We lay and mend telephone cables on the continental shelf, and we build our own field equipment. Storms and trawls lift our cables out of the seabed, and diving crews are too slow at putting them back. We need a remotely operated tracked vehicle that can also swim. It lands astride a cable, follows it and buries it. Where the cable is damaged, it grips it, cuts it and passes lines to it.

The ship's winch launches and recovers the vehicle on its armoured umbilical, in a swell. If power fails, the ship must still be able to haul it up without tearing the cable or leaving a tool in the trench.

Our workshop is a welding and machining shop. It has no oven that would hold a frame, and it will not keep special tools for long runs.

| Need | Target or limit |
|---|---|
| Number | 1 a year |
| Depth | 300 m |
| Burial | top of cable 1.0 m down, in sand or soft clay |
| Jetting water, at the pump | 8.5 bar (soil survey) |
| Cable | 20 to 90 mm; bend radius never under 1.3 m |
| Ground pressure in the sea | mean 7 kPa at most |
| Crawling speed | 1 knot |
| Swimming | lifts itself off the seabed |
| Handling lines | 50 kg at 2.6 m |
| Raising cable to the vehicle | 200 kg |
| Ship's supply | 3,000 V three-phase, 255 kW |
| Ship's umbilical | 64 mm over the armour, 40 mm over the cores; working load 500 kN |
| Lift case | 3 times the weight in air, with 5% side pull |
| Deck space | 6.7 x 4.3 m |
| Mass in air | 18 t at most |

The designer's answer:

**What the limits come down to**

The umbilical is stricter than the mass limit: 500 kN / (3 x 9.81) = 17 t. I aim for 16 t, which makes the lift 471 kN with 24 kN sideways. At 300 m the sea presses with 3.0 MPa. The hard conflict is weight in the sea. Crawling wants some, soft clay allows little, and swimming must lift all of it.

**Heavy enough to crawl, light enough to swim**

| Choice | Taken | Rival, and why it loses |
|---|---|---|
| Weight | 8.9 m³ of foam, lifting 8.9 x 725 x 9.81 = 63 kN | No foam: about 75 kN on 2.3 m² of track is 33 kPa |
| Frame | Sealed aluminium boxes, 41 kg/m, displacing 41 kg/m | Steel boxes with a 10 wall: 19 kg/m heavier in the sea over 35 m, or 6.5 kN, which the thrusters cannot spare |
| Drives | Oil at 210 bar from two pumps | An electric motor at each of twelve drives: twelve controllers in pressure housings |
| Burial | Two jet arms astride the cable | One central arm would stand where the cable lies |
| Lift | One beam with one eye, left on | Slings must be hooked on in the swell |

I estimate 12.5 kN in the sea, before hoses and cables. The tracks, 600 wide with 1,920 between the end road wheels, then press with 12.5 / (2 x 0.6 x 1.92) = 5.4 kPa. Four vertical thrusters stand in wells through the foam. I expect 14 kN from them together.

**Walls that keep the sea out**

A plain box bends most at its corners. A 25 haunch in each inside corner leaves a flat of 110. Taking the haunches as stiff, that flat sees 3.0 x 110² / 12 / (20² / 6) = 45 MPa, plus 15 of squeeze. This is about half the yield that a weld leaves in 6061. Boxes that are tapped right through for fixings are flooded instead. Valve cases are oil-filled at half a bar over the sea, and wheel hubs are full of grease. The electronics pods are dry, with two O-rings at each cap.

**Making the trench and laying the cable in it**

The arms stand 180 to 400 apart and swing down 80 degrees about a pivot 740 above the ground, so their tips reach about 1.55 m. Ten 11 mm nozzles and an aft jet on each arm pass about 2,500 l/min at 8.5 bar; each pump gives 2,650.

A stiff cable will not drop to the bottom by itself. A trough trails behind the arms, with its roof rolled to a radius of 1,500, and holds the cable's top 1.18 m down. An S of two such bends needs 2.4 m of length. From the trench's face there is 2.6 at the surface and 2.4 at the cable's depth. The trough castors 25 degrees each way, so steering does not pry it against the trench. It curves up behind the stern when stowed, which keeps the length near 6.0 m.

**What each axis needs and gets**

| Axis | Needs | Gets |
|---|---|---|
| Track | pull that 12.5 kN of weight can grip | 5 kNm / 0.303 m = 16.5 kN a side |
| Belt tension | more than 16.5 kN a run | two 50 mm rams at 90 bar: 17.7 kN each |
| Thruster | 190 Nm: 80 cc at 165 bar, less losses | 210 bar less 33 in the valve = 177; the drop in hoses, filter and the block's 7 mm ways must stay under 12, and is still to be worked out; above that, the thrusters need larger valves and ways |
| Jet tool | about 2.6 kNm to raise its own weight in air | 39 kN x 0.291 m = 11.4 kNm at both ends of travel |
| Depressor | a gentle push | 70 bar relief: 2.9 kNm / 1.89 m = 1.5 kN, plus its own weight |
| Boom shoulder | 50 x 9.81 x 2.93 = 1.44 kNm, and about 0.8 for the boom's own weight | 4.6 kNm at its worst end |
| Boom fold | 0.69 kNm | 2 kNm |
| Boom slew | 0.4 kNm at 10 degrees of list | 2 kNm |
| Grab lift | 2.0 kN | 5 kN |
| Cutter arm | 23.5 x 9.81 x 0.82 = 190 Nm | 450 Nm |

The cutter closes with 700 bar on an 80 mm piston, or 350 kN. Rotary actuators drive their links through four pins in reamed holes, so the screws need not carry the torque.

**Sharing 255 kW**

Two 110 kW motors each drive a pump of 235 l/min. Burying takes 170 for a water pump and 45 for a track; swimming takes 4 x 51. The vehicle cannot bury and swim at full power together. Three separate umbilical circuits keep the cameras alive with both motors off.

**Hanging 16 t from one eye**

The eye is three 25 mm plates: 471,000 / (75 x 60) = 105 MPa of bearing. The pulls at the two posts put 471 x 1.1 x 1.2 / 2.3 = 270 kNm into the beam, or about 180 MPa. With side pull and twist I estimate 325 at a flange's tip, against a yield of 345. The eye's pin bends to about 440 MPa, so it is quenched and tempered 42CrMo4.

If power fails, a 6 l accumulator opens the grab and the cutter, and raises the trough and the jet tool. A cutter left half closed on a cable would tear it in the haul. The blade takes 0.38 l to draw back, the jet tool 0.91, the trough 0.40 and the grab 0.03, or 1.72 l in all. The gas is precharged to 120 bar. At 300 m, charged to 241 bar absolute, it fills 6 x 121 / 241 = 3.0 l. Growing to 4.7 l, it falls to 241 x (3.0 / 4.7)^1.4 = 128 bar, which is 97 over the sea. That still gives the jet tool 5.3 kNm against the 2.6 of its own weight, and pulls the blade back with 37 kN. The hold of sand settled round the arms is not in that sum, and has to be worked out.

**Made once, without special tools where possible**

| Pieces | Material | Process and what it asks |
|---|---|---|
| Frame boxes | 6061-T6 | sawn extrusion, MIG-welded; a plugged vent in each sealed box |
| Frame and boom plates | 6061-T6 | laser or plasma; flat outlines, drilled or bored fits |
| Track frames | S355 | sawn box and laser-cut cheeks; packers take up the box's tolerance, and axle holes are reamed after welding |
| Lifting beam, lift lugs | S355 | laser- or flame-cut, welded, then reamed in line |
| Jet arms, trough, thruster spiders | 316 | sawn, laser-cut, rolled, welded |
| Pins and axles | 316; 42CrMo4 for lifting and the idlers | turned and ground |
| Propellers | A356 | investment-cast; bore and keyway cut after |
| Ducts | HDPE | rotomoulded hollow ring, 6 wall, flooded |
| Body skins | ABS | formed over plugs, bent hot or cut flat; draft and large radii |
| Valve blocks, pods | 6061-T6 | drilled in a jig; turned |
| Carrier rollers | acetal | turned |

Power units, valves, actuators, track drives, belts, cameras, sonars and the umbilical's termination are bought. Thruster motors and oil pumps have SAE flanges, and the valves ISO 4401 faces, so replacements are easy to find. A specialist cuts the fifteen foam blocks.

**Hoses that move with the tools**

Boom hoses run through eyes on three collars. The right bow thruster is fed from its motor's side ports, which keeps its hoses outside the boom's sweep. The water hoses leave the tops of the pumps, to gain length for the arms' swing. The umbilical's cores hang in a slack loop between termination and gimbal.

**Order of building, and reaching things later**

The frame is welded and its vents plugged. Then come the depressor, machinery, belly foam, jet tool, crawlers and vertical thrusters. Foam and skins close the body. Bow tools, boom, level thrusters and lifting beam go on last. Each crawler comes off by sixteen bolts, and the pump filters are changed from the tunnel.

**Check against the brief**

| Target | Verdict |
|---|---|
| One a year | Buildable without an oven, as the frame is sized on its as-welded yield; the frame's extrusion die, the duct mould, the skins' plugs and the propeller's tooling are not costed |
| 300 m | Frame met by calculation, foam by its 450 m grade; pods and bought units to be pressure-tested |
| 1.0 m burial | 1.18 m by geometry; soil to be tested |
| 8.5 bar | Met at the pump: rated 2,650 l/min, against 2,500 drawn |
| Cable 20 to 90 mm | Cutter mouth 102, trough 123; grip on 20 mm and cutting of armour to be tested |
| Bend radius 1.3 m | Met on the trough, 1.5 m; to be tested in the free bend ahead of it and over the grab's narrow jaws, which need a curved saddle if it bends tighter there |
| 7 kPa | Met as a mean, 5.4, on the estimated weight; the limit leaves 3.6 kN for hoses and cables |
| 1 knot | Met: 1.9 m a turn at 20 rpm is 1.2 knots |
| Lands astride, follows the cable | To be tested: 2.5 m between the tracks, two tracking probes on bow arms |
| Swims | To be tested: 14 kN against 12.5 before hoses and cables |
| 50 kg at 2.6 m | Met in reach, 2.9 m; the slew actuator's tipping load to be confirmed with its maker |
| 200 kg of cable | Met: 5 kN of lift against 2.0 |
| 3,000 V, 255 kW | To be tested: 220 kW of motors and 3 of transformers leave 32 for losses |
| Umbilical and lift case | 471 kN is within 500, but only up to 17 t; termination drawn for 64 over 40 mm; proof lift to come |
| Dead recovery | To be tested: 6 l are enough by calculation; least sure are the arms' pull out of settled sand and the blade's out of a half-cut cable |
| 6.7 x 4.3 m | Met: about 6.0 x 3.8 |
| 18 t | Not shown yet: 16 t is my aim; masses to be added up, then the vehicle weighed |

The weak spots stay open. The swimming margin is only 1.5 kN, and the weight of hoses, cables and any mud comes out of it; what they take must be made up in foam, at 7.1 kN a cubic metre. Low weight also limits the tracks' grip, still to be set against the jets' push and the drag of arms and trough. The flange tip has little in hand, 6%, so the 170 flanges must grow wider. A dead vehicle leaves its boom where it was; unfolded, it overhangs the deck space, and so it needs a release too. If its blade jams in a half-cut cable harder than 37 kN can free it, the haul still tears the cable; the cutter then needs a larger return area.

design.py (build123d, millimetres) builds the pieces and their assembly, and ends with product, the parts list, where each made piece names the folder of its shop programs. Part 1 of 7:

FILE: design.py
"""Tracked cable burial and repair vehicle: two crawler units, eight thrusters, a folding boom, cable tools and a jet tool. The bow points to -y."""
import math
from collections import defaultdict, namedtuple
from contextlib import contextmanager
from functools import cache

from build123d import *


# ---------------------------------------------------------------- main sizes
GAUGE, TRACK_W = 3100, 600
BODY_HALF, BODY_TOP, SKIRT_Z, SHOULDER_R = 1810, 2700, 1270, 520
BODY_MID_Y, FRAME_MID_Y = 200, 100  # the stern repeats the bow about these stations
BEAM, BEAM_WALL, PLATE, HEAVY_PLATE = 200, 20, 20, 30
RAIL_X, RAIL_Z, UPPER_Z = 1100, 740, 1400
FLOOR_Z, DECK_Z = RAIL_Z + BEAM / 2 + PLATE, UPPER_Z + BEAM / 2 + PLATE
BOW_Y = -1700
THRUSTER_AT, THRUSTER_TOE = (1290, -2320, 1750), 40
WELL_X, WELL_PITCH, WELL_Z = 720, 860, 1850  # vertical thrusters
SLEW_AT, BOOM_HEADING, BOOM_RISE, BOOM_L, FOREARM_L = (1020, -2130, 1145), 35, 60, 1620, 1400
JET_PIVOT, JET_L, JET_SWING, JET_SPREAD = (0, -340, 740), 2350, 80, 110

ALU, ALU_SHEET, STEEL, STAINLESS, ACETAL = "aluminium 6061-T6", "aluminium 5052-H32", "structural steel S355", "stainless steel 316", "acetal (POM)"
PIN_STEEL = "alloy steel 42CrMo4"  # quenched and tempered
LAMINATE = "ABS"
FOAM = "buoyancy module of closed-cell PVC, 300 kg/m3, 450 m grade"  # no stock part: a specialist cuts, skins and bushes each to its drawing
YELLOW, CREAM, WHITE, BLACK = "#f9a21c paint", "#ecd29a paint", "#f3ecdc paint", "#1d1a22 paint"
GREY, OXIDE, RED, BLUE = "#5a5258 paint", "#6a1824 paint", "#c8232a paint", "#2f7fb0 paint"
BRIGHT, ANODISED, BRONZE, RUBBER = "stainless steel", "dark grey anodised aluminium", "bronze", "black rubber"

PITCH = {3: 0.5, 5: 0.8, 6: 1, 8: 1.25, 10: 1.5, 12: 1.75, 16: 2, 20: 2.5}
FINE = {10: 1, 12: 1.5, 16: 1.5, 27: 2, 42: 2}  # ports, plugs and connectors
CLEAR = {3: 3.2, 5: 5.5, 6: 6.6, 8: 9, 10: 11, 12: 13.5, 16: 17.5, 20: 22}
RUN, SLIP = 0.1, 0.4  # play of a running fit, off the shaft; play of a cut hole round what is welded or glued into it
PRESS = 0.1  # oversize of a bronze bush; in steel its bore closes by nearly as much, which comes off the shaft
SIDES = {"left": -1, "right": 1}
UP, DOWN, FORE, AFT, RIGHT = Vector(0, 0, 1), Vector(0, 0, -1), Vector(0, -1, 0), Vector(0, 1, 0), Vector(1, 0, 0)
RISING, SINKING = (Align.CENTER, Align.CENTER, Align.MIN), (Align.CENTER, Align.CENTER, Align.MAX)
FLIP = Rot(180, 0, 0)

# ---------------------------------------------------------------- list of pieces
PIECES = {}


def listed(maker, about):
    words = maker.__name__.split("_")[1:]
    name = " ".join(w.capitalize() if k == 0 or w[-1].isdigit() else w for k, w in enumerate(words))
    PIECES[name] = about if "bought" in about else {"folder": "_".join(words), **about}
    return cache(maker)


def made(material, finish, **more):
    return lambda maker: listed(maker, {"material": material, "finish": finish, **more})


def bought(name, finish=BRIGHT, kg=None, **more):
    return lambda maker: listed(maker, {"bought": name, "finish": finish, **({"grams": round(kg * 1000)} if kg else {}), **more})


# ---------------------------------------------------------------- places and patterns
def lift(z):
    return Pos(0, 0, z)


def side_plane(x):
    """For plates that are sketched in (y, z) and grow toward +x."""
    return Plane.YZ.offset(x).location


def end_plane(y):
    """For plates that are sketched in (x, z) and grow toward the bow."""
    return Plane.XZ.offset(-y).location


def facing(origin, z_dir, x_dir=None):
    return Plane(origin=origin, x_dir=x_dir, z_dir=z_dir).location


def point(at, x=0, y=0, z=0):
    return (at * Pos(x, y, z)).position


def way(at, x=0, y=0, z=1):
    return point(at, x, y, z) - at.position


def polar(radius, angle):
    return radius * math.cos(math.radians(angle)), radius * math.sin(math.radians(angle))


def circle_of(diameter, count, start=0, centre=(0, 0)):
    return [(centre[0] + u, centre[1] + v) for u, v in (polar(diameter / 2, start + 360 * k / count) for k in range(count))]


def grid(us, vs):
    return [(u, v) for u in us for v in vs]


def both(size, centre=0):
    return centre - size, centre + size


def spots(points, face=Location()):
    """Places on a face, each with z out of the material."""
    return [face * Pos(*p) for p in points]


def on(at, pattern, grip=0):
    """The pattern of the copy that lies at `at`, raised by the thickness that its screws pass."""
    return [at * p * lift(grip) for p in pattern]


def female(d, pattern, depth, series=PITCH):
    return [{"male": False, "d": d, "pitch": series[d], "from": point(p), "to": point(p, z=-depth)} for p in pattern]


def male(d, length, series=PITCH):
    return [{"male": True, "d": d, "pitch": series[d], "from": [0, 0, 0], "to": [0, 0, -length]}]


# ---------------------------------------------------------------- sketches, and features of the piece that is being built
def oblong(u0, u1, v0, v1, radius=0):
    return [(u, v, radius) if radius else (u, v) for u, v in ((u0, v0), (u1, v0), (u1, v1), (u0, v1))]


def symmetric(corners):
    return corners + [(-c[0], *c[1:]) for c in corners[::-1]]


def outline(corners, inset=0.0):
    """A sketch through corners (u, v) or (u, v, radius), drawn in by inset."""
    points = [c[:2] for c in corners]
    turn = sum(a[0] * b[1] - a[1] * b[0] for a, b in zip(points, points[1:] + points[:1]))
    with BuildSketch() as sketch:
        Polygon(*(points if turn > 0 else points[::-1]), align=None)
        for corner in corners:
            if len(corner) > 2:
                fillet(sketch.vertices().sort_by_distance((*corner[:2], 0))[0], corner[2])
        if inset:
            offset(amount=-inset, kind=Kind.INTERSECTION)
    return sketch.sketch


def chamfered(profile):
    """The points of a turned profile of corners (r, z) or (r, z, chamfer)."""
    points = []
    for before, corner, after in zip(profile[-1:] + profile[:-1], profile, profile[1:] + profile[:1]):
        if len(corner) == 2:
            points.append(corner)
            continue
        for other in (before, after):
            share = corner[2] / math.dist(corner[:2], other[:2])
            points.append((corner[0] + (other[0] - corner[0]) * share, corner[1] + (other[1] - corner[1]) * share))
    return points


def slab(corners, thickness, face=Location(), mode=Mode.ADD):
    extrude(face * outline(corners), thickness, mode=mode)


def window(corners, face=Location(), reach=100):
    extrude(face * outline(corners), reach, both=True, mode=Mode.SUBTRACT)


def turned(profile, axis=Location(), mode=Mode.ADD):
    revolve(axis * (Plane.XZ * outline(chamfered(profile))), Axis.Z.located(axis), mode=mode)


def boss(d, z0, z1, axis=Location(), mode=Mode.ADD):
    with Locations(axis * lift(z0)):
        Cylinder(d / 2, z1 - z0, align=RISING, mode=mode)


def bore(d, z0, z1, axis=Location()):
    boss(d, z0, z1, axis, Mode.SUBTRACT)


def hexagon(flats, z0, z1, mode=Mode.ADD):
    slab(circle_of(flats / math.cos(math.pi / 6), 6), z1 - z0, lift(z0), mode)


def holes(d, pattern, depth):
    with Locations(*pattern):
        Cylinder(d / 2, depth, align=SINKING, mode=Mode.SUBTRACT)


def through(d, points, face=Location(), reach=100):
    holes(d, spots(points, face * lift(reach)), 2 * reach)


def drilled(d, pattern, depth):
    """Blind holes that end in the point of a 118 degree drill."""
    with BuildPart(mode=Mode.PRIVATE) as drill:
        turned([(0, 0), (d / 2, 0), (d / 2, -depth), (0, -depth - 0.3 * d)])
    add([at * drill.part for at in pattern], mode=Mode.SUBTRACT)


def tap_drill(d, series=PITCH):
    return round(d - series[d] + 0.01, 1)


def tapped(d, pattern, depth, series=PITCH):
    """Blind threads, drilled three pitches deeper."""
    drilled(tap_drill(d, series), pattern, depth + 3 * series[d])
    holes(d, pattern, depth)


def stubs(ports, d=24):
    """Hose unions and cable glands, which end at the ports."""
    for port in ports:
        boss(d, -PORT_H - 4, 0, port)


def box_section(width, height, wall, length, corner=None):
    """corner: the outside radius, one wall if it is not given."""
    corner = corner or wall
    slab(oblong(*both(width / 2), *both(height / 2), corner), length)
    slab(oblong(*both(width / 2 - wall), *both(height / 2 - wall), corner - wall), length, mode=Mode.SUBTRACT)


def tube(d, wall, length):
    boss(d, 0, length)
    bore(d - 2 * wall, 0, length)


def ring(outside, inside, thickness):
    with BuildPart() as piece:
        tube(outside, (outside - inside) / 2, thickness)
    return piece.part


def ends(length):
    return [lift(length / 2), FLIP * lift(length / 2)]


def pin_profile(d, length):
    return [(0, -length / 2), (d / 2, -length / 2, 1), (d / 2, length / 2, 1), (0, length / 2)]


def pin(d, length, thread):
    """A ground pin about its middle, tapped at both ends, or right through if it is short."""
    with BuildPart() as piece:
        turned(pin_profile(d - RUN, length))
        if length > 6 * thread:
            tapped(thread, ends(length), 2 * thread + 3)
        else:
            through(thread, [(0, 0)])
    return piece.part


# ---------------------------------------------------------------- standard parts: A4 stainless fasteners and bronze bushes
# Every screw is set in thread-locking compound, which is not listed as a join
HEX_HEADS = {8: (13, 5.3), 10: (16, 6.4), 12: (18, 7.5), 16: (24, 10), 20: (30, 12.5)}
CAP_HEADS = {3: (5.5, 2.5), 5: (8.5, 4), 6: (10, 5), 8: (13, 6), 10: (16, 8), 12: (18, 10)}
LOCK_NUTS = {16: (14.8, 19.6, 22.6)}  # height of the hexagon, whole height, collar


def bolt(d, length):
    with BuildPart() as piece:
        hexagon(HEX_HEADS[d][0], 0, HEX_HEADS[d][1])
        boss(d, -length, 0)
    return piece.part


def screw(d, length):
    with BuildPart() as piece:
        boss(CAP_HEADS[d][0], 0, d)
        boss(d, -length, 0)
        hexagon(CAP_HEADS[d][1], 0.45 * d, d, Mode.SUBTRACT)
    return piece.part


def nut(d):
    flats_h, height, collar = LOCK_NUTS[d]
    with BuildPart() as piece:
        hexagon(HEX_HEADS[d][0], 0, flats_h)
        turned([(0, 0), (collar / 2, 0), (collar / 2, height, d / 10), (0, height)])
        through(d, [(0, 0)])
    return piece.part


@bought("ISO4017 M8x25")
def make_bolt_m8x25():
    return bolt(8, 25)


@bought("ISO4017 M8x30")
def make_bolt_m8x30():
    return bolt(8, 30)


@bought("ISO4017 M8x40")
def make_bolt_m8x40():
    return bolt(8, 40)


@bought("ISO4017 M8x50")
def make_bolt_m8x50():
    return bolt(8, 50)


@bought("ISO4017 M10x25")
def make_bolt_m10x25():
    return bolt(10, 25)


@bought("ISO4017 M10x30")
def make_bolt_m10x30():
    return bolt(10, 30)


@bought("ISO4017 M10x35")
def make_bolt_m10x35():
    return bolt(10, 35)


@bought("ISO4017 M10x40")
def make_bolt_m10x40():
    return bolt(10, 40)


@bought("ISO4017 M12x20")
def make_bolt_m12x20():
    return bolt(12, 20)


@bought("ISO4017 M12x30")
def make_bolt_m12x30():
    return bolt(12, 30)


@bought("ISO4017 M12x35")
def make_bolt_m12x35():
    return bolt(12, 35)


@bought("ISO4017 M12x40")
def make_bolt_m12x40():
    return bolt(12, 40)


@bought("ISO4017 M12x60")
def make_bolt_m12x60():
    return bolt(12, 60)


@bought("ISO4017 M16x45")
def make_bolt_m16x45():
    return bolt(16, 45)


@bought("ISO4017 M16x200")
def make_bolt_m16x200():
    return bolt(16, 200)


@bought("ISO4017 M20x40")
def make_bolt_m20x40():
    return bolt(20, 40)


@bought("ISO4017 M20x45")
def make_bolt_m20x45():
    return bolt(20, 45)


@bought("ISO4017 M20x50")
def make_bolt_m20x50():
    return bolt(20, 50)


@bought("ISO4017 M20x60")
def make_bolt_m20x60():
    return bolt(20, 60)


@bought("ISO4017 M20x90")
def make_bolt_m20x90():
    return bolt(20, 90)


WASHER_T = 3


@bought("ISO7089 M20")
def make_washer_m20():
    return ring(37, 21, WASHER_T)


@bought("ISO4762 M3x6")
def make_screw_m3x6():
    return screw(3, 6)


@bought("ISO4762 M5x50")
def make_screw_m5x50():
    return screw(5, 50)


@bought("ISO4762 M6x12")
def make_screw_m6x12():
    return screw(6, 12)


@bought("ISO4762 M6x20")
def make_screw_m6x20():
    return screw(6, 20)


@bought("ISO4762 M6x30")
def make_screw_m6x30():
    return screw(6, 30)


@bought("ISO4762 M6x130")
def make_screw_m6x130():
    return screw(6, 130)


@bought("ISO4762 M10x40")
def make_screw_m10x40():
    return screw(10, 40)


@bought("ISO4762 M12x50")
def make_screw_m12x50():
    return screw(12, 50)


@bought("ISO7040 M16")
def make_nut_m16():
    return nut(16)


@bought("ISO7380 M8x25")
def make_skin_screw():
    with BuildPart() as piece:
        turned([(0, -25), (4, -25), (4, 0), (7, 0), (7, 0.7), (6.3, 1.8), (2.9, 4.4), (0, 4.4)])
        hexagon(4.9, 1.8, 4.4, Mode.SUBTRACT)
    return piece.part


PINCH_L = 25


@bought(f"ISO4026 M10x{PINCH_L}")
def make_pinch_screw():
    with BuildPart() as piece:
        boss(10, -PINCH_L, 0)
        hexagon(5, -6, 0, Mode.SUBTRACT)
    return piece.part


@bought("ISO2338 16x40")
def make_dowel():
    with BuildPart() as piece:
        turned([(0, 0), (8, 0, 1.6), (8, 40, 1.6), (0, 40)])
    return piece.part


BUSH_FLANGE = 5


def flanged_bush(d, length):
    seat_r = (d + PRESS) / 2 + 5
    with BuildPart() as piece:
        turned([(d / 2, -length), (seat_r, -length, 1), (seat_r, 0), (d / 2 + 12, 0), (d / 2 + 12, BUSH_FLANGE), (d / 2, BUSH_FLANGE, 1)])
    return piece.part


@bought("bronze plain bearing 50 x 60 x 50, ISO 4379, with grease grooves", BRONZE, material="phosphor bronze")
def make_axle_bush():
    """As sold, 50 E6 by 60 s6: pressed in, its bore closes to H8."""
    bore_r, seat_r = 50.06 / 2, 60.06 / 2
    with BuildPart() as piece:
        turned([(bore_r, -50, 0.5), (seat_r, -50, 1), (seat_r, 0), (bore_r, 0, 1)])
    return piece.part


@bought("flanged bronze plain bearing 50 x 60 x 60, ISO 4379", BRONZE, material="phosphor bronze")
def make_pivot_bush():
    return flanged_bush(50, 60 - BUSH_FLANGE)


@bought("flanged bronze plain bearing 40 x 50 x 40, ISO 4379", BRONZE, material="phosphor bronze")
def make_boom_bush():
    return flanged_bush(40, 40 - BUSH_FLANGE)


KEEPER_T = 6


@made(STAINLESS, BRIGHT)
def make_pin_keeper():
    return ring(50, CLEAR[10], KEEPER_T)


@made(STAINLESS, BRIGHT)
def make_axle_keeper():
    return ring(76, CLEAR[20], KEEPER_T)


# ---------------------------------------------------------------- hydraulic rams and rotary actuators
PISTON_L, GLAND_L, PORT_H = 30, 30, 14


def ram_eye(ram):
    boss(ram["eye"], -ram["width"] / 2, ram["width"] / 2, side_plane(0))
    through(ram["pin"], [(0, 0)], side_plane(0))


def ram_ports(ram):
    return [facing((0, ram["barrel"] / 2 + PORT_H, ram["eye"] + z), AFT) for z in ram.get("ports", (20, ram["stroke"] + PISTON_L + 20))]


def ram_barrel(ram):
    """Along z from the pin of its base eye."""
    foot = ram["eye"]
    top = foot + 15 + ram["stroke"] + PISTON_L
    with BuildPart() as piece:
        boss(ram["barrel"], foot, top + GLAND_L)
        boss(ram["rod"], 0, foot)
        ram_eye(ram)
        stubs(ram_ports(ram))
        bore(ram["bore"], foot + 15, top)
        bore(ram["rod"] + RUN, top, top + GLAND_L)
    return piece.part


def ram_rod(ram):
    """Down z from the pin of its eye to the piston."""
    reach = ram["closed"] - ram["eye"] - 15
    with BuildPart() as piece:
        boss(ram["rod"], -reach, 0)
        boss(ram["bore"] - RUN, -reach, PISTON_L - reach)
        ram_eye(ram)
    return piece.part


LARGE_ROTARY = dict(d=170, length=200, screw=12, case_circle=142, boss=110, stand=60, output_circle=80)
SMALL_ROTARY = dict(d=110, length=110, screw=8, case_circle=88, boss=64, stand=34, output_circle=42)
LEAD_BORE = 12  # the shafts are hollow
DRIVE_PIN_PLAY = 0.15  # c11 pins, so that all four enter a jig-drilled link
LARGE_ROTARY_NAME = "hydraulic helical rotary actuator 2000 Nm 210 bar, with bearings, seals, four drive pins, load-holding valves, 1 l/min flow regulators and potentiometer"
SMALL_ROTARY_NAME = "hydraulic helical rotary actuator 450 Nm 210 bar, with bearings, seals, four drive pins, load-holding valves, 0.5 l/min flow regulators and potentiometer"


def case_screws(size):
    return spots(circle_of(size["case_circle"], 4, 45))


def output_screws(size):
    return spots(circle_of(size["output_circle"], 4, 45), lift(size["stand"]))


def drive_pins(size):
    """They stand between the output's screws, are as thick as these, and carry the torque in reamed holes."""
    return circle_of(size["output_circle"], 4)


def rotary_ports(size):
    """Two oil ports and the potentiometer's socket, in the back of the case."""
    return spots([(-size["d"] / 4, 0), (size["d"] / 4, 0), (0, size["d"] / 4)], FLIP * lift(size["length"] + PORT_H))


def rotary_case(size):
    r, length = size["d"] / 2, size["length"]
    with BuildPart() as piece:
        turned([(0, -length), (r - 6, -length, 6), (r - 6, -36), (r, -30), (r, 0, 1), (0, 0)])
        bore(size["boss"] + RUN, 20 - length, 0)
        bore(LEAD_BORE, -length, 0)
        holes(size["screw"], case_screws(size), 25)
        stubs(rotary_ports(size))
    return piece.part


def rotary_output(size):
    with BuildPart() as piece:
        boss(size["boss"], 20 - size["length"], size["stand"])
        bore(LEAD_BORE, -size["length"], size["stand"])
        holes(size["screw"], output_screws(size), 25)
        for at in spots(drive_pins(size), lift(size["stand"])):
            turned(pin_profile(size["screw"] - DRIVE_PIN_PLAY, 3 * size["screw"]), at)
    return piece.part


def seat_for_case(size, centre=(0, 0)):
    through(size["boss"] + 2, [centre])
    through(CLEAR[size["screw"]], circle_of(size["case_circle"], 4, 45, centre))


def seat_for_output(size):
    through(CLEAR[size["screw"]], circle_of(size["output_circle"], 4, 45))
    through(size["screw"], drive_pins(size))


@bought(LARGE_ROTARY_NAME, "#b98a5a paint", 17, threads=female(12, case_screws(LARGE_ROTARY), 25))
def make_large_actuator_case():
    return rotary_case(LARGE_ROTARY)


@bought(LARGE_ROTARY_NAME, BRIGHT, 11, threads=female(12, output_screws(LARGE_ROTARY), 25))
def make_large_actuator_output():
    return rotary_output(LARGE_ROTARY)


@bought(SMALL_ROTARY_NAME, CREAM, 4.2, threads=female(8, case_screws(SMALL_ROTARY), 25))
def make_small_actuator_case():
    return rotary_case(SMALL_ROTARY)


@bought(SMALL_ROTARY_NAME, BRIGHT, 2.4, threads=female(8, output_screws(SMALL_ROTARY), 25))
def make_small_actuator_output():
    return rotary_output(SMALL_ROTARY)


# ---------------------------------------------------------------- crawler units, sketched in (y, z)
BELT_T, HORN_H, HORN_ROWS, WINDOW_W, WINDOW_L = 25, 55, (27, 55), 40, 46
CLEATS, CLEAT_L, CLEAT_H, CLEAT_BASE, CLEAT_BEVEL, CLEAT_SCREWS = 73, 280, 45, 8, 25, (50, 220)
CLEAT_SECTION = symmetric([(35, 0), (35, CLEAT_BASE), (31, 12), (27, CLEAT_H), (19, CLEAT_H), (17, CLEAT_BASE)])
END_R, WHEEL_R, ROLLER_R = 290, 220, 110
SPROCKET, IDLER = (-1490, 790), (1490, 790)
WHEELS = [(480 * k, CLEAT_H + BELT_T + WHEEL_R) for k in range(-2, 3)]
ROLLERS = [(y, SPROCKET[1] + END_R - ROLLER_R) for y in both(500)]
TEETH, TOOTH_R, TOOTH_ROOT, TOOTH_TIP, SPROCKET_T = 17, 345, 40, 14, 25
TRACK_BEAM, TRACK_BEAM_R, TRACK_BEAM_L, TRACK_BEAM_Z = (350, 250, 10), 20, 2160, 725  # EN 10210 hollow section, within 1% of its width
# Distance tubes on the axle holes set the cheeks' spacing within 0.2 for welding. Packers, picked from 1 to 5 thick to the gap that the section leaves, back the welds.
PACKER_T, PACKER_W, PACKER_L, CORE_PLAY = 3, 30, 2000, 5
CHEEK_X, CHEEK_T = TRACK_BEAM[0] / 2 + PACKER_T, 25
AXLE_D, HUB_D, HUB_L, RIM_W, RIM_X, RIM_WALL, DISC_T = 50, 90, 2 * CHEEK_X - 10, 100, 110, 12.5, 20
AXLE_BAR = 50.8  # 2 inch bright bar
JOURNAL_D, HUB_SEAL_D, HUB_SEAL_W, THRUST_T = AXLE_D - 0.03, 72, 12, 4  # 50 h8, as the seals ask; the hubs are full of grease at the pressure of the sea
WHEEL_RIM_D, IDLER_RIM_D = 406.4, 559  # 16 and 22 inch pipe
ANCHOR, TENSION_TRAVEL, TAKE_UP = (960, IDLER[1]), 120, 40  # the travel that is left for the belt's stretch
TENSION_RAM = dict(barrel=70, bore=50, rod=32, pin=40, eye=70, width=72, stroke=TENSION_TRAVEL, closed=IDLER[0] + TAKE_UP - ANCHOR[0] - TENSION_TRAVEL, ports=(15, 45))
TENSION_RAM_NAME = "single-acting hydraulic cylinder 50/32 x 120, with twin ports and bleed screw"
TENSION_BLOCK_AT, TENSION_BLOCK_FEET = (-800, 1120), grid(both(95), [0])  # under the deck
TENSION_BLOCK_PORTS = spots(grid((-50, 0, 50), both(22)), lift(70 + PORT_H))  # from the valve and to the rams, for each track; tank and signal
EYE_X = CHEEK_X + CHEEK_T + 1
TENSION_AXLE_L = 2 * (EYE_X + TENSION_RAM["width"]) - 1
PAD_YS, PAD_SIZE, CHEEK_ANODES = (-650, 550), (400, 390), grid((-1030, -220, 120), [790])
PAD_BOLTS, PAD_DOWELS = grid((-150, -50, 50, 150), both(165)), grid(both(160), [130])
DRIVE_SPIGOT, DRIVE_DRUM, DRIVE_FLANGE_T = 230, 250, 25
CASE_BOLTS, SPROCKET_BOLTS = circle_of(275, 12, 15), circle_of(295, 12, 15)
CASE_THREADS, SPROCKET_THREADS = spots(CASE_BOLTS, FLIP * lift(CHEEK_X)), spots(SPROCKET_BOLTS, lift(-SPROCKET_T / 2))
DRIVE_PORTS = [facing((u, 84, -285), AFT) for u in (-45, 45, -15, 15)]  # two for oil, the pick-up and the case drain
DRIVE_RATIO = 45
DRIVE_NAME = "hydraulic track drive: 50 cc piston motor, planetary gearbox 45:1, spring brake, taper roller bearings, face seals, speed pick-up"


def belt_wheels():
    """The wheels that the belt wraps, from the sprocket down and aft: centre, radius, and the angles at which it meets and leaves each."""
    wheels = [(SPROCKET, END_R), (WHEELS[0], WHEEL_R), (WHEELS[-1], WHEEL_R), (IDLER, END_R)]
    leaves = [math.degrees(math.atan2(b[1] - a[1], b[0] - a[0]) - math.acos((ra - rb) / math.dist(a, b))) for (a, ra), (b, rb) in zip(wheels, wheels[1:] + wheels[:1])]
    return [(Vector(*centre), r, meets, meets + (left - meets) % 360) for (centre, r), meets, left in zip(wheels, leaves[-1:] + leaves[:-1], leaves)]


def belt_stations(phase):
    """One place a pitch on the belt's middle line, counted from the middle of the top run, with x outward and z across."""
    wheels, runs = belt_wheels(), []
    for (centre, r, meets, leaves), (after, r_after, _, _) in zip(wheels, wheels[1:] + wheels[:1]):
        straight = math.sqrt((after - centre).length ** 2 - (r - r_after) ** 2)
        runs.append((centre, r + BELT_T / 2, meets, math.radians(leaves - meets) * (r + BELT_T / 2), straight))
    pitch, stations = sum(run[3] + run[4] for run in runs) / CLEATS, []
    along = (phase * pitch - runs[-1][4] / 2) % pitch
    for centre, r, meets, arc, straight in runs:
        while along < arc + straight and len(stations) < CLEATS:
            stations.append(Pos(centre) * Rot(0, 0, meets + math.degrees(min(along, arc) / r)) * Pos(r, max(along - arc, 0)))
            along += pitch
        along -= arc + straight
    return stations


def belt_loop(grown):
    wheels = belt_wheels()
    with BuildSketch() as loop:
        with BuildLine():
            arcs = [ThreePointArc([centre + polar(r + grown, angle) for angle in (meets, (meets + leaves) / 2, leaves)]) for centre, r, meets, leaves in wheels]
            for arc, after in zip(arcs, arcs[1:] + arcs[:1]):
                Line(arc @ 1, after @ 0)
        make_face()
    return loop.sketch


CLEAT_SEATS = [station * facing((BELT_T / 2, 0, row * WINDOW_W / 2), (0, 0, row), (0, -row, 0)) for station in belt_stations(0.5) for row in (1, -1)]
CLEAT_HOLES = [facing((0, 0, z), AFT) for z in CLEAT_SCREWS]
BELT_THREADS = [seat * hole for seat in CLEAT_SEATS for hole in CLEAT_HOLES]


@bought("rubber track belt 600 x 112 x 73, with steel cords, tapped cross cores, guide horns and a pinned splice", RUBBER, 380, threads=female(10, BELT_THREADS, 20))
def make_track_belt():
    horn = [(0, -30), (0, 30), (-BELT_T / 2 - HORN_H, 10), (-BELT_T / 2 - HORN_H, -10)]
    band, horn_face = belt_loop(BELT_T) - belt_loop(0), outline(horn)
    with BuildPart() as piece:
        extrude(band, TRACK_W / 2, both=True)
        with Locations(*belt_stations(0)):
            Box(2 * BELT_T, WINDOW_L, WINDOW_W, mode=Mode.SUBTRACT)
        extrude([(station * lift(z) * horn_face).face() for station in belt_stations(0.5) for z in (HORN_ROWS[0], -HORN_ROWS[1])], HORN_ROWS[1] - HORN_ROWS[0])
        holes(10, BELT_THREADS, 20)
    return piece.part


@made(ALU, WHITE)
def make_cleat():
    """Half a cleat: a twin-ribbed extrusion, bevelled at the outer end."""
    with BuildPart() as piece:
        slab(CLEAT_SECTION, CLEAT_L)
        split(bisect_by=Plane(lift(CLEAT_L) * Rot(-CLEAT_BEVEL, 0, 0)), keep=Keep.BOTTOM)
        holes(CLEAR[10], on(Location(), CLEAT_HOLES, CLEAT_BASE), CLEAT_BASE)
    return piece.part


@made(STEEL, BLACK)
def make_sprocket():
    tooth = outline([(END_R - 5, -TOOTH_ROOT / 2), (TOOTH_R, -TOOTH_TIP / 2, 5), (TOOTH_R, TOOTH_TIP / 2, 5), (END_R - 5, TOOTH_ROOT / 2)])
    with BuildPart() as piece:
        with BuildSketch():
            Circle(END_R)
            with PolarLocations(0, TEETH, belt_stations(0)[0].orientation.Z):
                add(tooth)
        extrude(amount=SPROCKET_T)
        through(DRIVE_DRUM + SLIP, [(0, 0)])
        through(CLEAR[16], SPROCKET_BOLTS)
        through(70, circle_of(440, 8))  # mud holes
    return piece.part


@bought(DRIVE_NAME, BLACK, 58, threads=female(16, CASE_THREADS, DRIVE_FLANGE_T))
def make_drive_case():
    """z runs outboard from the middle of the track."""
    with BuildPart() as piece:
        turned([(0, -260), (100, -260, 8), (100, -200), (DRIVE_SPIGOT / 2, -200, 2), (DRIVE_SPIGOT / 2, -CHEEK_X), (155, -CHEEK_X), (155, DRIVE_FLANGE_T - CHEEK_X),
                (122, DRIVE_FLANGE_T - CHEEK_X), (122, -100), (80, -100), (80, 40), (0, 40)])
        slab(oblong(-70, 70, -50, 70, 10), 50, lift(-310))  # brake valve block
        stubs(DRIVE_PORTS)
        bore(110, -220, -60)
        bore(30 + RUN, -60, 40)
        holes(16, CASE_THREADS, DRIVE_FLANGE_T)
    return piece.part


@bought(DRIVE_NAME, BLACK, 62, threads=female(16, SPROCKET_THREADS, DRIVE_FLANGE_T))
def make_drive_hub():
    seat, r = -SPROCKET_T / 2, DRIVE_DRUM / 2
    with BuildPart() as piece:
        turned([(0, -100), (r, -100), (r, seat - DRIVE_FLANGE_T), (165, seat - DRIVE_FLANGE_T), (165, seat), (r, seat), (r, 150, 6), (0, 150)])
        bore(160 + RUN, -100, 41)
        bore(31, 41, 122)
        holes(16, SPROCKET_THREADS, DRIVE_FLANGE_T)
    return piece.part


@bought(DRIVE_NAME, BRIGHT, 9)
def make_drive_rotor():
    """Cylinder block and sun shaft."""
    with BuildPart() as piece:
        boss(104, -219.9, -60.1)
        boss(30, -61, 120)
        holes(18, spots(circle_of(72, 9), lift(-60)), 90)
    return piece.part


@made(STEEL, BLACK)
def make_track_beam():
    """z runs toward the bow."""
    with BuildPart() as piece:
        box_section(*TRACK_BEAM, TRACK_BEAM_L, TRACK_BEAM_R)
        through(AXLE_D + 2, [(ANCHOR[1] - TRACK_BEAM_Z, TRACK_BEAM_L / 2 - ANCHOR[0])], side_plane(0), TRACK_W)
    return piece.part


@made(STEEL, BLACK)
def make_cheek_packer():
    return plain_plate(oblong(*both(PACKER_T / 2), *both(PACKER_W / 2)), PACKER_L)


@bought(FOAM + ", track core", BLACK, 42)
def make_track_float():  # bonded to the roof of the beam, against which it floats
    half_w, half_h = (size / 2 - TRACK_BEAM[2] - CORE_PLAY for size in TRACK_BEAM[:2])
    return plain_plate(oblong(*both(half_w), *both(half_h), TRACK_BEAM_R), 2000)


CHEEK_LOW, CHEEK_TOP = 535, 945
CHEEK_HANGERS = [corner for y, z in WHEELS for corner in ((y - 170, CHEEK_LOW), (y - 45, z - 50, 40), (y + 45, z - 50, 40), (y + 170, CHEEK_LOW))]
CHEEK_EARS = [corner for y, z in ROLLERS[::-1] for corner in ((y + 110, CHEEK_TOP), (y + 40, z + 50, 30), (y - 40, z + 50, 30), (y - 110, CHEEK_TOP))]
CHEEK = [*CHEEK_HANGERS, (IDLER[0] + 125, IDLER[1] - 90, 40), (IDLER[0] + 125, IDLER[1] + 90, 40), (TRACK_BEAM_L / 2, CHEEK_TOP), *CHEEK_EARS]
CHEEK_NOSE = [(-TRACK_BEAM_L / 2, CHEEK_TOP), (SPROCKET[0] - 190, SPROCKET[1] + 205, 170), (SPROCKET[0] - 190, SPROCKET[1] - 175, 170)]
NOSE_RIB_T, NOSE_RIB_OFFSETS, NOSE_RIB_SLOPE = 12, (170, -185), 7  # over and under the final drive, and clear of the beam's mouth
NOSE_RIB = [(-40, 0), (520, 0), (520, 2 * CHEEK_X), (400, 2 * CHEEK_X), (330, 135, 60), (40, 70), (-40, 20)]


def cheek(front):
    with BuildPart() as piece:
        slab(CHEEK + front, CHEEK_T)
        through(AXLE_D, WHEELS + ROLLERS)
        through(AXLE_D + SLIP / 2, [ANCHOR])
        with BuildSketch():
            with Locations((IDLER[0] + TAKE_UP - TENSION_TRAVEL / 2, IDLER[1])):
                SlotCenterToCenter(TENSION_TRAVEL, AXLE_D + SLIP)
        extrude(amount=CHEEK_T, mode=Mode.SUBTRACT)
    return piece.part


@made(STEEL, BLACK)
def make_outer_cheek():
    return cheek([(CHEEK[0][0], CHEEK_TOP, 60)])


@made(STEEL, BLACK)
def make_inner_cheek():
    with BuildPart() as piece:
        add(cheek(CHEEK_NOSE))
        through(DRIVE_SPIGOT + SLIP, [SPROCKET])
        through(CLEAR[16], CASE_BOLTS, Pos(*SPROCKET))
        through(10, anode_bolts(CHEEK_ANODES))
        for y in PAD_YS:
            through(20, PAD_BOLTS, Pos(y, RAIL_Z))
            through(16, PAD_DOWELS, Pos(y, RAIL_Z))
    return piece.part


@made(STEEL, BLACK)
def make_nose_rib():
    """It ties the inner cheek's nose to the outer cheek, behind the sprocket, against the belt's pull on the overhung drive."""
    return plain_plate(NOSE_RIB, NOSE_RIB_T)


SEAT_D, SEAT_L, SLEEVE_BORE, HUB_MOUTH = AXLE_D + 10, 52, 54, HUB_SEAL_W + THRUST_T


def sleeve_profile(d, length, seal_w=0):
    """A tube with a seat for a bush at each end, behind that of a seal if it has one."""
    end = length / 2
    mouth = [(HUB_SEAL_D / 2, end - seal_w), (HUB_SEAL_D / 2, end, 1)] if seal_w else []
    half = [(SLEEVE_BORE / 2, end - seal_w - SEAT_L - 1.8), (SEAT_D / 2, end - seal_w - SEAT_L), (SEAT_D / 2, end - seal_w, 1), *mouth, (d / 2, end, 1)]
    return half + [(c[0], -c[1], *c[2:]) for c in half[::-1]]


WHEEL_HUB, GREASE_WAYS = sleeve_profile(HUB_D, HUB_L, HUB_MOUTH), [facing((s * HUB_D / 2, 0, 0), s * RIGHT) for s in (1, -1)]
THRUST_WASHER = [(26, -THRUST_T), ((HUB_SEAL_D + PRESS) / 2, -THRUST_T, 0.5), ((HUB_SEAL_D + PRESS) / 2, 0), (HUB_D / 2, 0), (HUB_D / 2, THRUST_T, 0.5), (26, THRUST_T)]
ROLLER = [(HUB_D / 2 + RUN, -RIM_W / 2, 1), (ROLLER_R, -RIM_W / 2, 4), (ROLLER_R, RIM_W / 2, 4), (HUB_D / 2 + RUN, RIM_W / 2, 1)]
ROLLER_PINCH, PINCH_SINK = [facing((0, ROLLER_R, 0), AFT)], 35
WHEEL_AXLE_L, AXLE_END_D = 2 * (CHEEK_X + CHEEK_T) - SLIP, AXLE_D - SLIP / 2  # its ends lead it through the seals and lie in the cheeks, which its keepers clamp
WHEEL_AXLE = [(0, -WHEEL_AXLE_L / 2), (AXLE_END_D / 2, -WHEEL_AXLE_L / 2, 1), (AXLE_END_D / 2, -HUB_L / 2), (JOURNAL_D / 2, -HUB_L / 2),
              (JOURNAL_D / 2, HUB_L / 2), (AXLE_END_D / 2, HUB_L / 2), (AXLE_END_D / 2, WHEEL_AXLE_L / 2, 1), (0, WHEEL_AXLE_L / 2)]
EYE_SEAT_R = (TENSION_RAM["pin"] - RUN) / 2
TENSION_AXLE = [(0, -TENSION_AXLE_L / 2), (EYE_SEAT_R, -TENSION_AXLE_L / 2, 1), (EYE_SEAT_R, -EYE_X), (JOURNAL_D / 2, -EYE_X, 1),
                (JOURNAL_D / 2, EYE_X, 1), (EYE_SEAT_R, EYE_X), (EYE_SEAT_R, TENSION_AXLE_L / 2, 1), (0, TENSION_AXLE_L / 2)]


@made(STEEL, BLACK)
def make_wheel_hub():
    with BuildPart() as piece:
        turned(WHEEL_HUB)
        holes(10, GREASE_WAYS, HUB_D / 2)
    return piece.part


@bought(f"cassette seal {AXLE_D} x {HUB_SEAL_D} x {HUB_SEAL_W}, NBR, with dirt lips and its own stainless wear sleeve", RUBBER, 0.07, material="rubber NBR")
def make_hub_seal():
    return ring(HUB_SEAL_D + 0.3, AXLE_D, HUB_SEAL_W)


@bought("grease nipple DIN 71412 A M10 x 1, stainless", kg=0.008, threads=male(10, 6, FINE))
def make_grease_nipple():
    with BuildPart() as piece:
        hexagon(11, 0, 3)
        turned([(0, -6), (5, -6), (5, 3), (2.4, 5), (2.4, 7), (3.25, 8), (3.25, 10, 1), (0, 10)])
    return piece.part


@bought("spring-loaded grease cup 15 ml, M10 x 1, stainless, with the back of its piston open to the sea", kg=0.09, threads=male(10, 8, FINE))
def make_hub_compensator():
    with BuildPart() as piece:
        hexagon(14, 0, 6)
        turned([(0, -8), (5, -8), (5, 6), (15, 6, 2), (15, 46, 2), (0, 46)])
    return piece.part


@made(ACETAL, "black plastic")
def make_thrust_washer():
    """Pressed into the hub's mouth, it shields the seal and runs against the cheek."""
    with BuildPart() as piece:
        turned(THRUST_WASHER)
    return piece.part


@made(STAINLESS, BLACK)
def make_wheel_keeper():
    return ring(64, CLEAR[20], KEEPER_T)


def wheel_disc(rim_d):
    d = rim_d - 2 * RIM_WALL - SLIP
    with BuildPart() as piece:
        boss(d, 0, DISC_T)
        through(HUB_D + SLIP, [(0, 0)])
        through(round(d / 50) * 10, circle_of(round((d + HUB_D) / 20) * 10, 5))
    return piece.part


def tyre(rim_d, radius):
    seat_r = (rim_d + RUN) / 2
    with BuildPart() as piece:
        turned([(seat_r, -RIM_W / 2, 1), (radius, -RIM_W / 2, 4), (radius, RIM_W / 2, 4), (seat_r, RIM_W / 2, 1)])
    return piece.part


@made(STEEL, BLACK)
def make_wheel_disc():
    return wheel_disc(WHEEL_RIM_D)


@made(STEEL, BLACK)
def make_idler_disc():
    return wheel_disc(IDLER_RIM_D)


@made(STEEL, BLACK)
def make_wheel_rim():
    return ring(WHEEL_RIM_D, WHEEL_RIM_D - 2 * RIM_WALL, RIM_W)


@made(STEEL, BLACK)
def make_idler_rim():
    return ring(IDLER_RIM_D, IDLER_RIM_D - 2 * RIM_WALL, RIM_W)


@bought("solid rubber tyre 440 x 100, buffed for cold bonding", RUBBER, material="rubber")
def make_wheel_tyre():
    return tyre(WHEEL_RIM_D, WHEEL_R)


@bought("solid rubber tyre 580 x 100, buffed for cold bonding", RUBBER, material="rubber")
def make_idler_tyre():
    return tyre(IDLER_RIM_D, END_R)


@made(ACETAL, "black plastic")
def make_carrier_roller():
    with BuildPart() as piece:
        turned(ROLLER)
        drilled(CLEAR[10], ROLLER_PINCH, PINCH_SINK)
        holes(10, ROLLER_PINCH, ROLLER_R)
    return piece.part


def axle(profile, length):
    with BuildPart() as piece:
        turned(profile)
        tapped(20, ends(length), 40)
    return piece.part


@made(STAINLESS, BRIGHT)
def make_wheel_axle():
    return axle(WHEEL_AXLE, WHEEL_AXLE_L)


@made(PIN_STEEL, "zinc steel")
def make_tension_axle():
    """The idler's axle. At the relief's 100 bar its two rams bend it to 175 MPa."""
    return axle(TENSION_AXLE, TENSION_AXLE_L)


@made(STAINLESS, BRIGHT)
def make_anchor_axle():
    """Welded into the cheeks, it carries the feet of the two rams."""
    return axle(TENSION_AXLE, TENSION_AXLE_L)


@bought("twin hydraulic pressure-control block: reducing valves set to 90 bar, check valves, 100 bar reliefs and let-down screws to tank, pressure transmitters 24 V 1 W", ANODISED, 4)
def make_tension_block():
    with BuildPart() as piece:
        slab(oblong(-110, 110, -20, 20, 8), GEAR_FOOT_T)
        slab(oblong(-78, 78, -48, 48, 4), 70)
        through(CLEAR[8], TENSION_BLOCK_FEET)
        stubs(TENSION_BLOCK_PORTS)
    return piece.part


@bought(TENSION_RAM_NAME, BLACK, 5.5)
def make_tension_barrel():
    return ram_barrel(TENSION_RAM)


@bought(TENSION_RAM_NAME, "chrome", 3.5)
def make_tension_rod():
    return ram_rod(TENSION_RAM)


# ---------------------------------------------------------------- thrusters: z runs from the duct to the motor, the foot lies toward -y
DUCT_SECTION = [(300, 0, 12), (350, 0, 12), (350, -120, 400), (330, -300, 14), (296, -300, 14), (290, -200, 300), (290, -60, 200)]
DUCT_WALL, DUCT_PARTING, DUCT_NUTS, DUCT_NUT_D = 6, -90, [polar(325, angle) for angle in (0, 90, 180, 265, 275)], 13
DUCT_VENTS = circle_of(650, 4, 45)  # the hollow floods
SPIDER_T, ARM_W, ARM_R, SPIDER_EYE, FOOT_DROP, FOOT_T, LEG_W, RIB_T = 20, 40, 345, 190, 360, 20, 70, 12
FOOT, FOOT_BOLTS = oblong(-100, 100, -260, 120, 15), grid(both(60), (-200, 80))
FOOT_FACE = end_plane(-FOOT_DROP)
SPIDER_RIB = [(-FOOT_DROP, SPIDER_T), (-92, SPIDER_T), (-92, SPIDER_T + 20), (-FOOT_DROP + 15, 100), (-FOOT_DROP, 100)]
GUARD_WIRE, GUARD_RS = 5, (150, 200, 250)
MOTOR_PILOT, PILOT_L, MOTOR_BOLTS, MOTOR_Z, MOTOR_EAR_T = 101.6, 9.7, circle_of(146, 2), 35, 15  # SAE J744 B two-bolt flange
MOTOR_PORTS = spots([(-25, 0), (25, 0)], lift(215)) + [facing((0, 72, 40), AFT)]  # the third drains the case
MOTOR_SIDE_PORTS = [facing((u, -32 - PORT_H, 181), FORE) for u in both(22)]  # twins of the first two; the pair that is not used is plugged
HOUSING_D, BEARING_D, BEARING_BORE, BEARING_W, BEARING_ZS, NOSE_Z = 104, 80, 40, 18, (-58, -8), -90
SEAL_D, SEAL_L, LIP_BORE = 68, 26, 42  # the seal goes in from the oil's side, and the oil presses it on the housing's lip
SEAL_Z = BEARING_ZS[0] - SEAL_L
BEARING_SEAT = 79.98  # 80 N7
FLANGE_RING, FLANGE_CORD, RING_SEAT_D, RING_SEAT_Z = 102, 3, 110, MOTOR_Z - 2.4  # the bearings run in the oil of the motor's case
HOUSING = [(LIP_BORE / 2, NOSE_Z, 1), (HOUSING_D / 2, NOSE_Z, 3), (HOUSING_D / 2, SPIDER_T), (88, SPIDER_T, 1), (88, MOTOR_Z, 1), (RING_SEAT_D / 2, MOTOR_Z), (RING_SEAT_D / 2, RING_SEAT_Z),
           (MOTOR_PILOT / 2, RING_SEAT_Z, 0.5), (MOTOR_PILOT / 2, MOTOR_Z - 10), (BEARING_SEAT / 2, MOTOR_Z - 10, 1), (BEARING_SEAT / 2, BEARING_ZS[0]), (SEAL_D / 2, BEARING_ZS[0], 1),
           (SEAL_D / 2, SEAL_Z), (LIP_BORE / 2, SEAL_Z)]
SPACER_L = 14
SHIM_T = MOTOR_Z - PILOT_L - SPACER_L - BEARING_ZS[1] - BEARING_W  # peeled to the measured gap, for 0 to 0.05 of end float
SPACER = [(35, 0, 0.5), (39.9, 0, 0.5), (39.9, SPACER_L, 0.5), (35, SPACER_L, 0.5)]
PROP_R, PROP_HUB_D, PROP_HUB_L, PROP_BORE, PROP_Z, BLADES = 285, 100, 104, 30, -146, 4
BLADE_SECTIONS = [(35, 28, 42, 16), (160, 88, 42, 10), (290, 140, 36, 6)]  # radius, half chord across, half chord along z, thickness
PROP_SEAT_Z, SHAFT_TIP, SHAFT_TOP = PROP_Z + PROP_HUB_L / 2, PROP_Z - PROP_HUB_L / 2 + 2, 22
PROP_SHAFT = [(0, SHAFT_TIP), (14.98, SHAFT_TIP, 1), (14.98, PROP_SEAT_Z), (20.005, PROP_SEAT_Z, 1), (20.005, BEARING_ZS[0] + BEARING_W), (24, BEARING_ZS[0] + BEARING_W),
              (24, BEARING_ZS[1]), (20.005, BEARING_ZS[1]), (20.005, SHAFT_TOP, 1), (0, SHAFT_TOP)]
SPLINE_TEETH, SPLINE_MINOR, SPLINE_MAJOR, SPLINE_PILOT, MOTOR_SHAFT_L = 15, 22.3, 25.4, 22, 46  # SAE J744 B-B, 16/32 pitch; its flanks are drawn straight
SPLINE_L = SHAFT_TOP - (MOTOR_Z - MOTOR_SHAFT_L) + 3  # the socket runs on 3 past the motor's shaft
SPLINE = [polar(d / 2, 360 * k / SPLINE_TEETH + angle) for k in range(SPLINE_TEETH) for d, angle in ((SPLINE_MINOR, -8), (SPLINE_MAJOR, -3.8), (SPLINE_MAJOR, 3.8), (SPLINE_MINOR, 8))]

KEY_W, KEY_H, KEY_L, KEY_FLOOR, KEYWAY_TOP = 8, 7, 70, 11, 18.3  # DIN 6885 A for a 30 shaft
PROP_CAP = [(CLEAR[12] / 2, 0), (PROP_HUB_D / 2, 0), (PROP_HUB_D / 2, 5), (22, 28), (CLEAR[12] / 2, 28)]
THRUSTER_MOTOR_NAME = "hydraulic axial piston motor 80 cc 210 bar, SAE B flange, 15-tooth spline, with case drain"


def duct_ring(inset):
    with BuildPart() as piece:
        revolve(Plane.XZ * outline(DUCT_SECTION, inset), Axis.Z)
    return piece.part


@made("HDPE", "#f9a21c plastic")
def make_duct():
    with BuildPart() as piece:
        add(duct_ring(0))
        add(duct_ring(DUCT_WALL), mode=Mode.SUBTRACT)
        holes(DUCT_NUT_D, spots(DUCT_NUTS), 10)
        holes(8, spots(DUCT_VENTS), 10)
    return piece.part


@bought("bulbing rivet nut M10 for plastics, stainless", kg=0.012, threads=female(10, [Location()], 17), set=True)
def make_duct_insert():
    r = (DUCT_NUT_D - RUN) / 2
    with BuildPart() as piece:
        turned([(5, -17), (r, -17, 0.5), (r, -DUCT_WALL - 3), (10, -DUCT_WALL - 3, 1), (10, -DUCT_WALL, 1), (r, -DUCT_WALL), (r, 0), (5, 0)])
    return piece.part


@made(STAINLESS, CREAM)
def make_spider():
    with BuildPart() as piece:
        boss(SPIDER_EYE, 0, SPIDER_T)
        slab(oblong(*both(ARM_R), *both(ARM_W / 2), 10), SPIDER_T)
        slab(symmetric([(48, -FOOT_DROP), (48, -300), (LEG_W / 2, -260), (LEG_W / 2, 0), (ARM_W / 2, 0), (ARM_W / 2, ARM_R, 10)]), SPIDER_T)
        through(HOUSING_D + SLIP, [(0, 0)])
        through(12, MOTOR_BOLTS)
        through(CLEAR[10], DUCT_NUTS)
    return piece.part


def guard_ring(radius):
    with BuildPart() as piece:
        Torus(radius, GUARD_WIRE / 2)
    return piece.part


@made(STAINLESS, CREAM)
def make_inner_guard_ring():
    return guard_ring(GUARD_RS[0])


@made(STAINLESS, CREAM)
def make_middle_guard_ring():
    return guard_ring(GUARD_RS[1])


@made(STAINLESS, CREAM)
def make_outer_guard_ring():
    return guard_ring(GUARD_RS[2])


@made(STAINLESS, GREY)
def make_thruster_foot():
    with BuildPart() as piece:
        slab(FOOT, FOOT_T)
        through(12, FOOT_BOLTS)
    return piece.part


@made(STAINLESS, CREAM)
def make_spider_rib():
    with BuildPart() as piece:
        slab(SPIDER_RIB, RIB_T)
    return piece.part


@made(ALU, ANODISED)
def make_bearing_housing():
    with BuildPart() as piece:
        turned(HOUSING)
        through(CLEAR[12], MOTOR_BOLTS)
    return piece.part


@made(STAINLESS, BRIGHT)
def make_bearing_spacer():
    with BuildPart() as piece:
        turned(SPACER)
    return piece.part


@bought("angular contact ball bearing 7208, 40 x 80 x 18", "steel", 0.15)
def make_bearing_inner_ring():
    with BuildPart() as piece:
        turned([(BEARING_BORE / 2, 0, 1), (26, 0), (26, 4), (31, 7), (31, 11), (26, 14), (26, BEARING_W), (BEARING_BORE / 2, BEARING_W, 1)])
    return piece.part


@bought("angular contact ball bearing 7208, 40 x 80 x 18", "steel", 0.22)
def make_bearing_outer_ring():
    with BuildPart() as piece:
        turned([(29, 0), (BEARING_D / 2, 0, 1), (BEARING_D / 2, BEARING_W, 1), (29, BEARING_W), (29, 12.25), (31.05, 11.02), (31.05, 6.98), (29, 5.75)])
    return piece.part


@bought(f"cartridge mechanical face seal {BEARING_BORE} x {SEAL_D} x {SEAL_L}, 10 bar, silicon carbide faces in an NBR cup and bellows", RUBBER, 0.2, material="rubber NBR")
def make_shaft_seal():
    seat_r = (SEAL_D + 0.3) / 2
    with BuildPart() as piece:
        turned([(BEARING_BORE / 2, 0), (seat_r, 0, 1), (seat_r, SEAL_L), (29, SEAL_L), (29, SEAL_L - 2), (BEARING_BORE / 2, SEAL_L - 2, 1)])
    return piece.part


@bought("laminated peel shim 70 x 80 x 2.5, stainless, in leaves of 0.05", kg=0.012)
def make_bearing_shim():
    return ring(2 * SPACER[1][0], 2 * SPACER[0][0], SHIM_T)


@bought(f"ORING {FLANGE_RING}x{FLANGE_CORD}", RUBBER, material="rubber NBR")
def make_flange_seal():
    with BuildPart() as piece:
        Torus((FLANGE_RING + FLANGE_CORD) / 2, FLANGE_CORD / 2)
    return piece.part


LOCK_WASHER_T = 2


@bought("wedge-locking washer pair M12, DIN 25201, stainless", kg=0.002)
def make_lock_washer():
    return ring(19.5, 13, LOCK_WASHER_T)


def key_form(height, mode=Mode.ADD):
    with BuildSketch(mode=Mode.PRIVATE) as slot:
        SlotOverall(KEY_L, KEY_W, rotation=90)
    extrude(lift(PROP_Z) * side_plane(KEY_FLOOR) * slot.sketch, height, mode=mode)


@made(STAINLESS, BRIGHT)
def make_propeller_shaft():
    with BuildPart() as piece:
        turned(PROP_SHAFT)
        tapped(12, [lift(SHAFT_TIP) * FLIP], 26)
        drilled(SPLINE_PILOT, [lift(SHAFT_TOP)], SPLINE_L + 5)
        slab(SPLINE, SPLINE_L, lift(SHAFT_TOP - SPLINE_L), Mode.SUBTRACT)
        key_form(KEY_H, Mode.SUBTRACT)
    return piece.part


@bought("parallel key DIN 6885 A 8 x 7 x 70, stainless", kg=0.03)
def make_key():
    with BuildPart() as piece:
        key_form(KEY_H)
    return piece.part


@cache
def propeller_casting():
    with BuildPart() as blade:
        for radius, across, along, thickness in BLADE_SECTIONS:
            belly = thickness / 2 * math.hypot(1, along / across)
            with BuildSketch(Plane.YZ.offset(radius)):
                with BuildLine():
                    back = Spline((-across, 2 - along), (0, belly), (across, along + 2))
                    face = Spline((across, along - 2), (0, -belly), (-across, -along - 2))
                    Line(back @ 1, face @ 0)
                    Line(face @ 1, back @ 0)
                make_face()
        loft()
        Cylinder(PROP_R, 2 * PROP_HUB_L, rotation=(0, 0, 180), mode=Mode.INTERSECT)
    with BuildPart() as piece:
        Cylinder(PROP_HUB_D / 2, PROP_HUB_L, rotation=(0, 0, 45))
        with PolarLocations(0, BLADES):
            add(blade.part)
    return piece.part


@made("aluminium A356", "#b8683c paint")  # the foundry treats it to T6
def make_propeller():
    with BuildPart() as piece:
        add(propeller_casting())
        through(PROP_BORE, [(0, 0)])
        window(oblong(0, KEYWAY_TOP, *both(KEY_W / 2)))
    return piece.part


@made(ALU, ANODISED)
def make_propeller_cap():
    with BuildPart() as piece:
        turned(PROP_CAP)
    return piece.part


@bought(THRUSTER_MOTOR_NAME, "#b9a384 paint", 13)
def make_thruster_motor():
    with BuildPart() as piece:
        turned([(0, -PILOT_L), (MOTOR_PILOT / 2 - 0.03, -PILOT_L, 1), (MOTOR_PILOT / 2 - 0.03, 0), (58, 0), (58, 70), (54, 74), (54, 130), (58, 134), (58, 160, 4), (0, 160)])
        slab(symmetric([(30, -45), (88, -14, 10), (88, 14, 10), (30, 45)]), MOTOR_EAR_T)
        slab(oblong(-45, 45, -32, 32, 8), 41, lift(160))
        stubs(MOTOR_PORTS + MOTOR_SIDE_PORTS)
        through(CLEAR[12], MOTOR_BOLTS, reach=MOTOR_EAR_T)
        bore(25 + RUN, -10, 40)
        bore(90, 40, 140)
    return piece.part


@bought(THRUSTER_MOTOR_NAME, BRIGHT, 4.5)
def make_thruster_rotor():
    teeth = lift(-MOTOR_SHAFT_L) * outline(SPLINE, RUN / 2)
    with BuildPart() as piece:
        boss(86, 40.1, 139.9)
        boss(25, -12, 41)
        extrude(teeth, MOTOR_SHAFT_L - 12)
    return piece.part


# ---------------------------------------------------------------- yellow body: skin over buoyancy
# The formed fairings thin to 2.5 at the foot of their flanks, but are drawn with an even wall
SKIN, SEAM, CAP_Y, CAP_DRAFT, BOW_EDGE_R = 9.5, 2, -780, 3, 110
FRONT_Y, KNUCKLE_Z, RAKE = -1330, 1850, 23
RAKE_FACE = Pos(0, FRONT_Y, KNUCKLE_Z) * Rot(90 - RAKE, 0, 0)  # u across, v up the raked front
BOW_RAKE = [(-500, 900), (FRONT_Y, 900), (FRONT_Y, KNUCKLE_Z, 900), (point(RAKE_FACE, y=1100).Y, point(RAKE_FACE, y=1100).Z), (-500, point(RAKE_FACE, y=1100).Z)]
NOSE_X, NOSE_Y, NOSE_BLEND_R = 650, -850, 150
NOSE_SECTION = [(-50, 1400), (400, 1400), (790, 1700, 200), (150, 2500), (-50, 2500)]
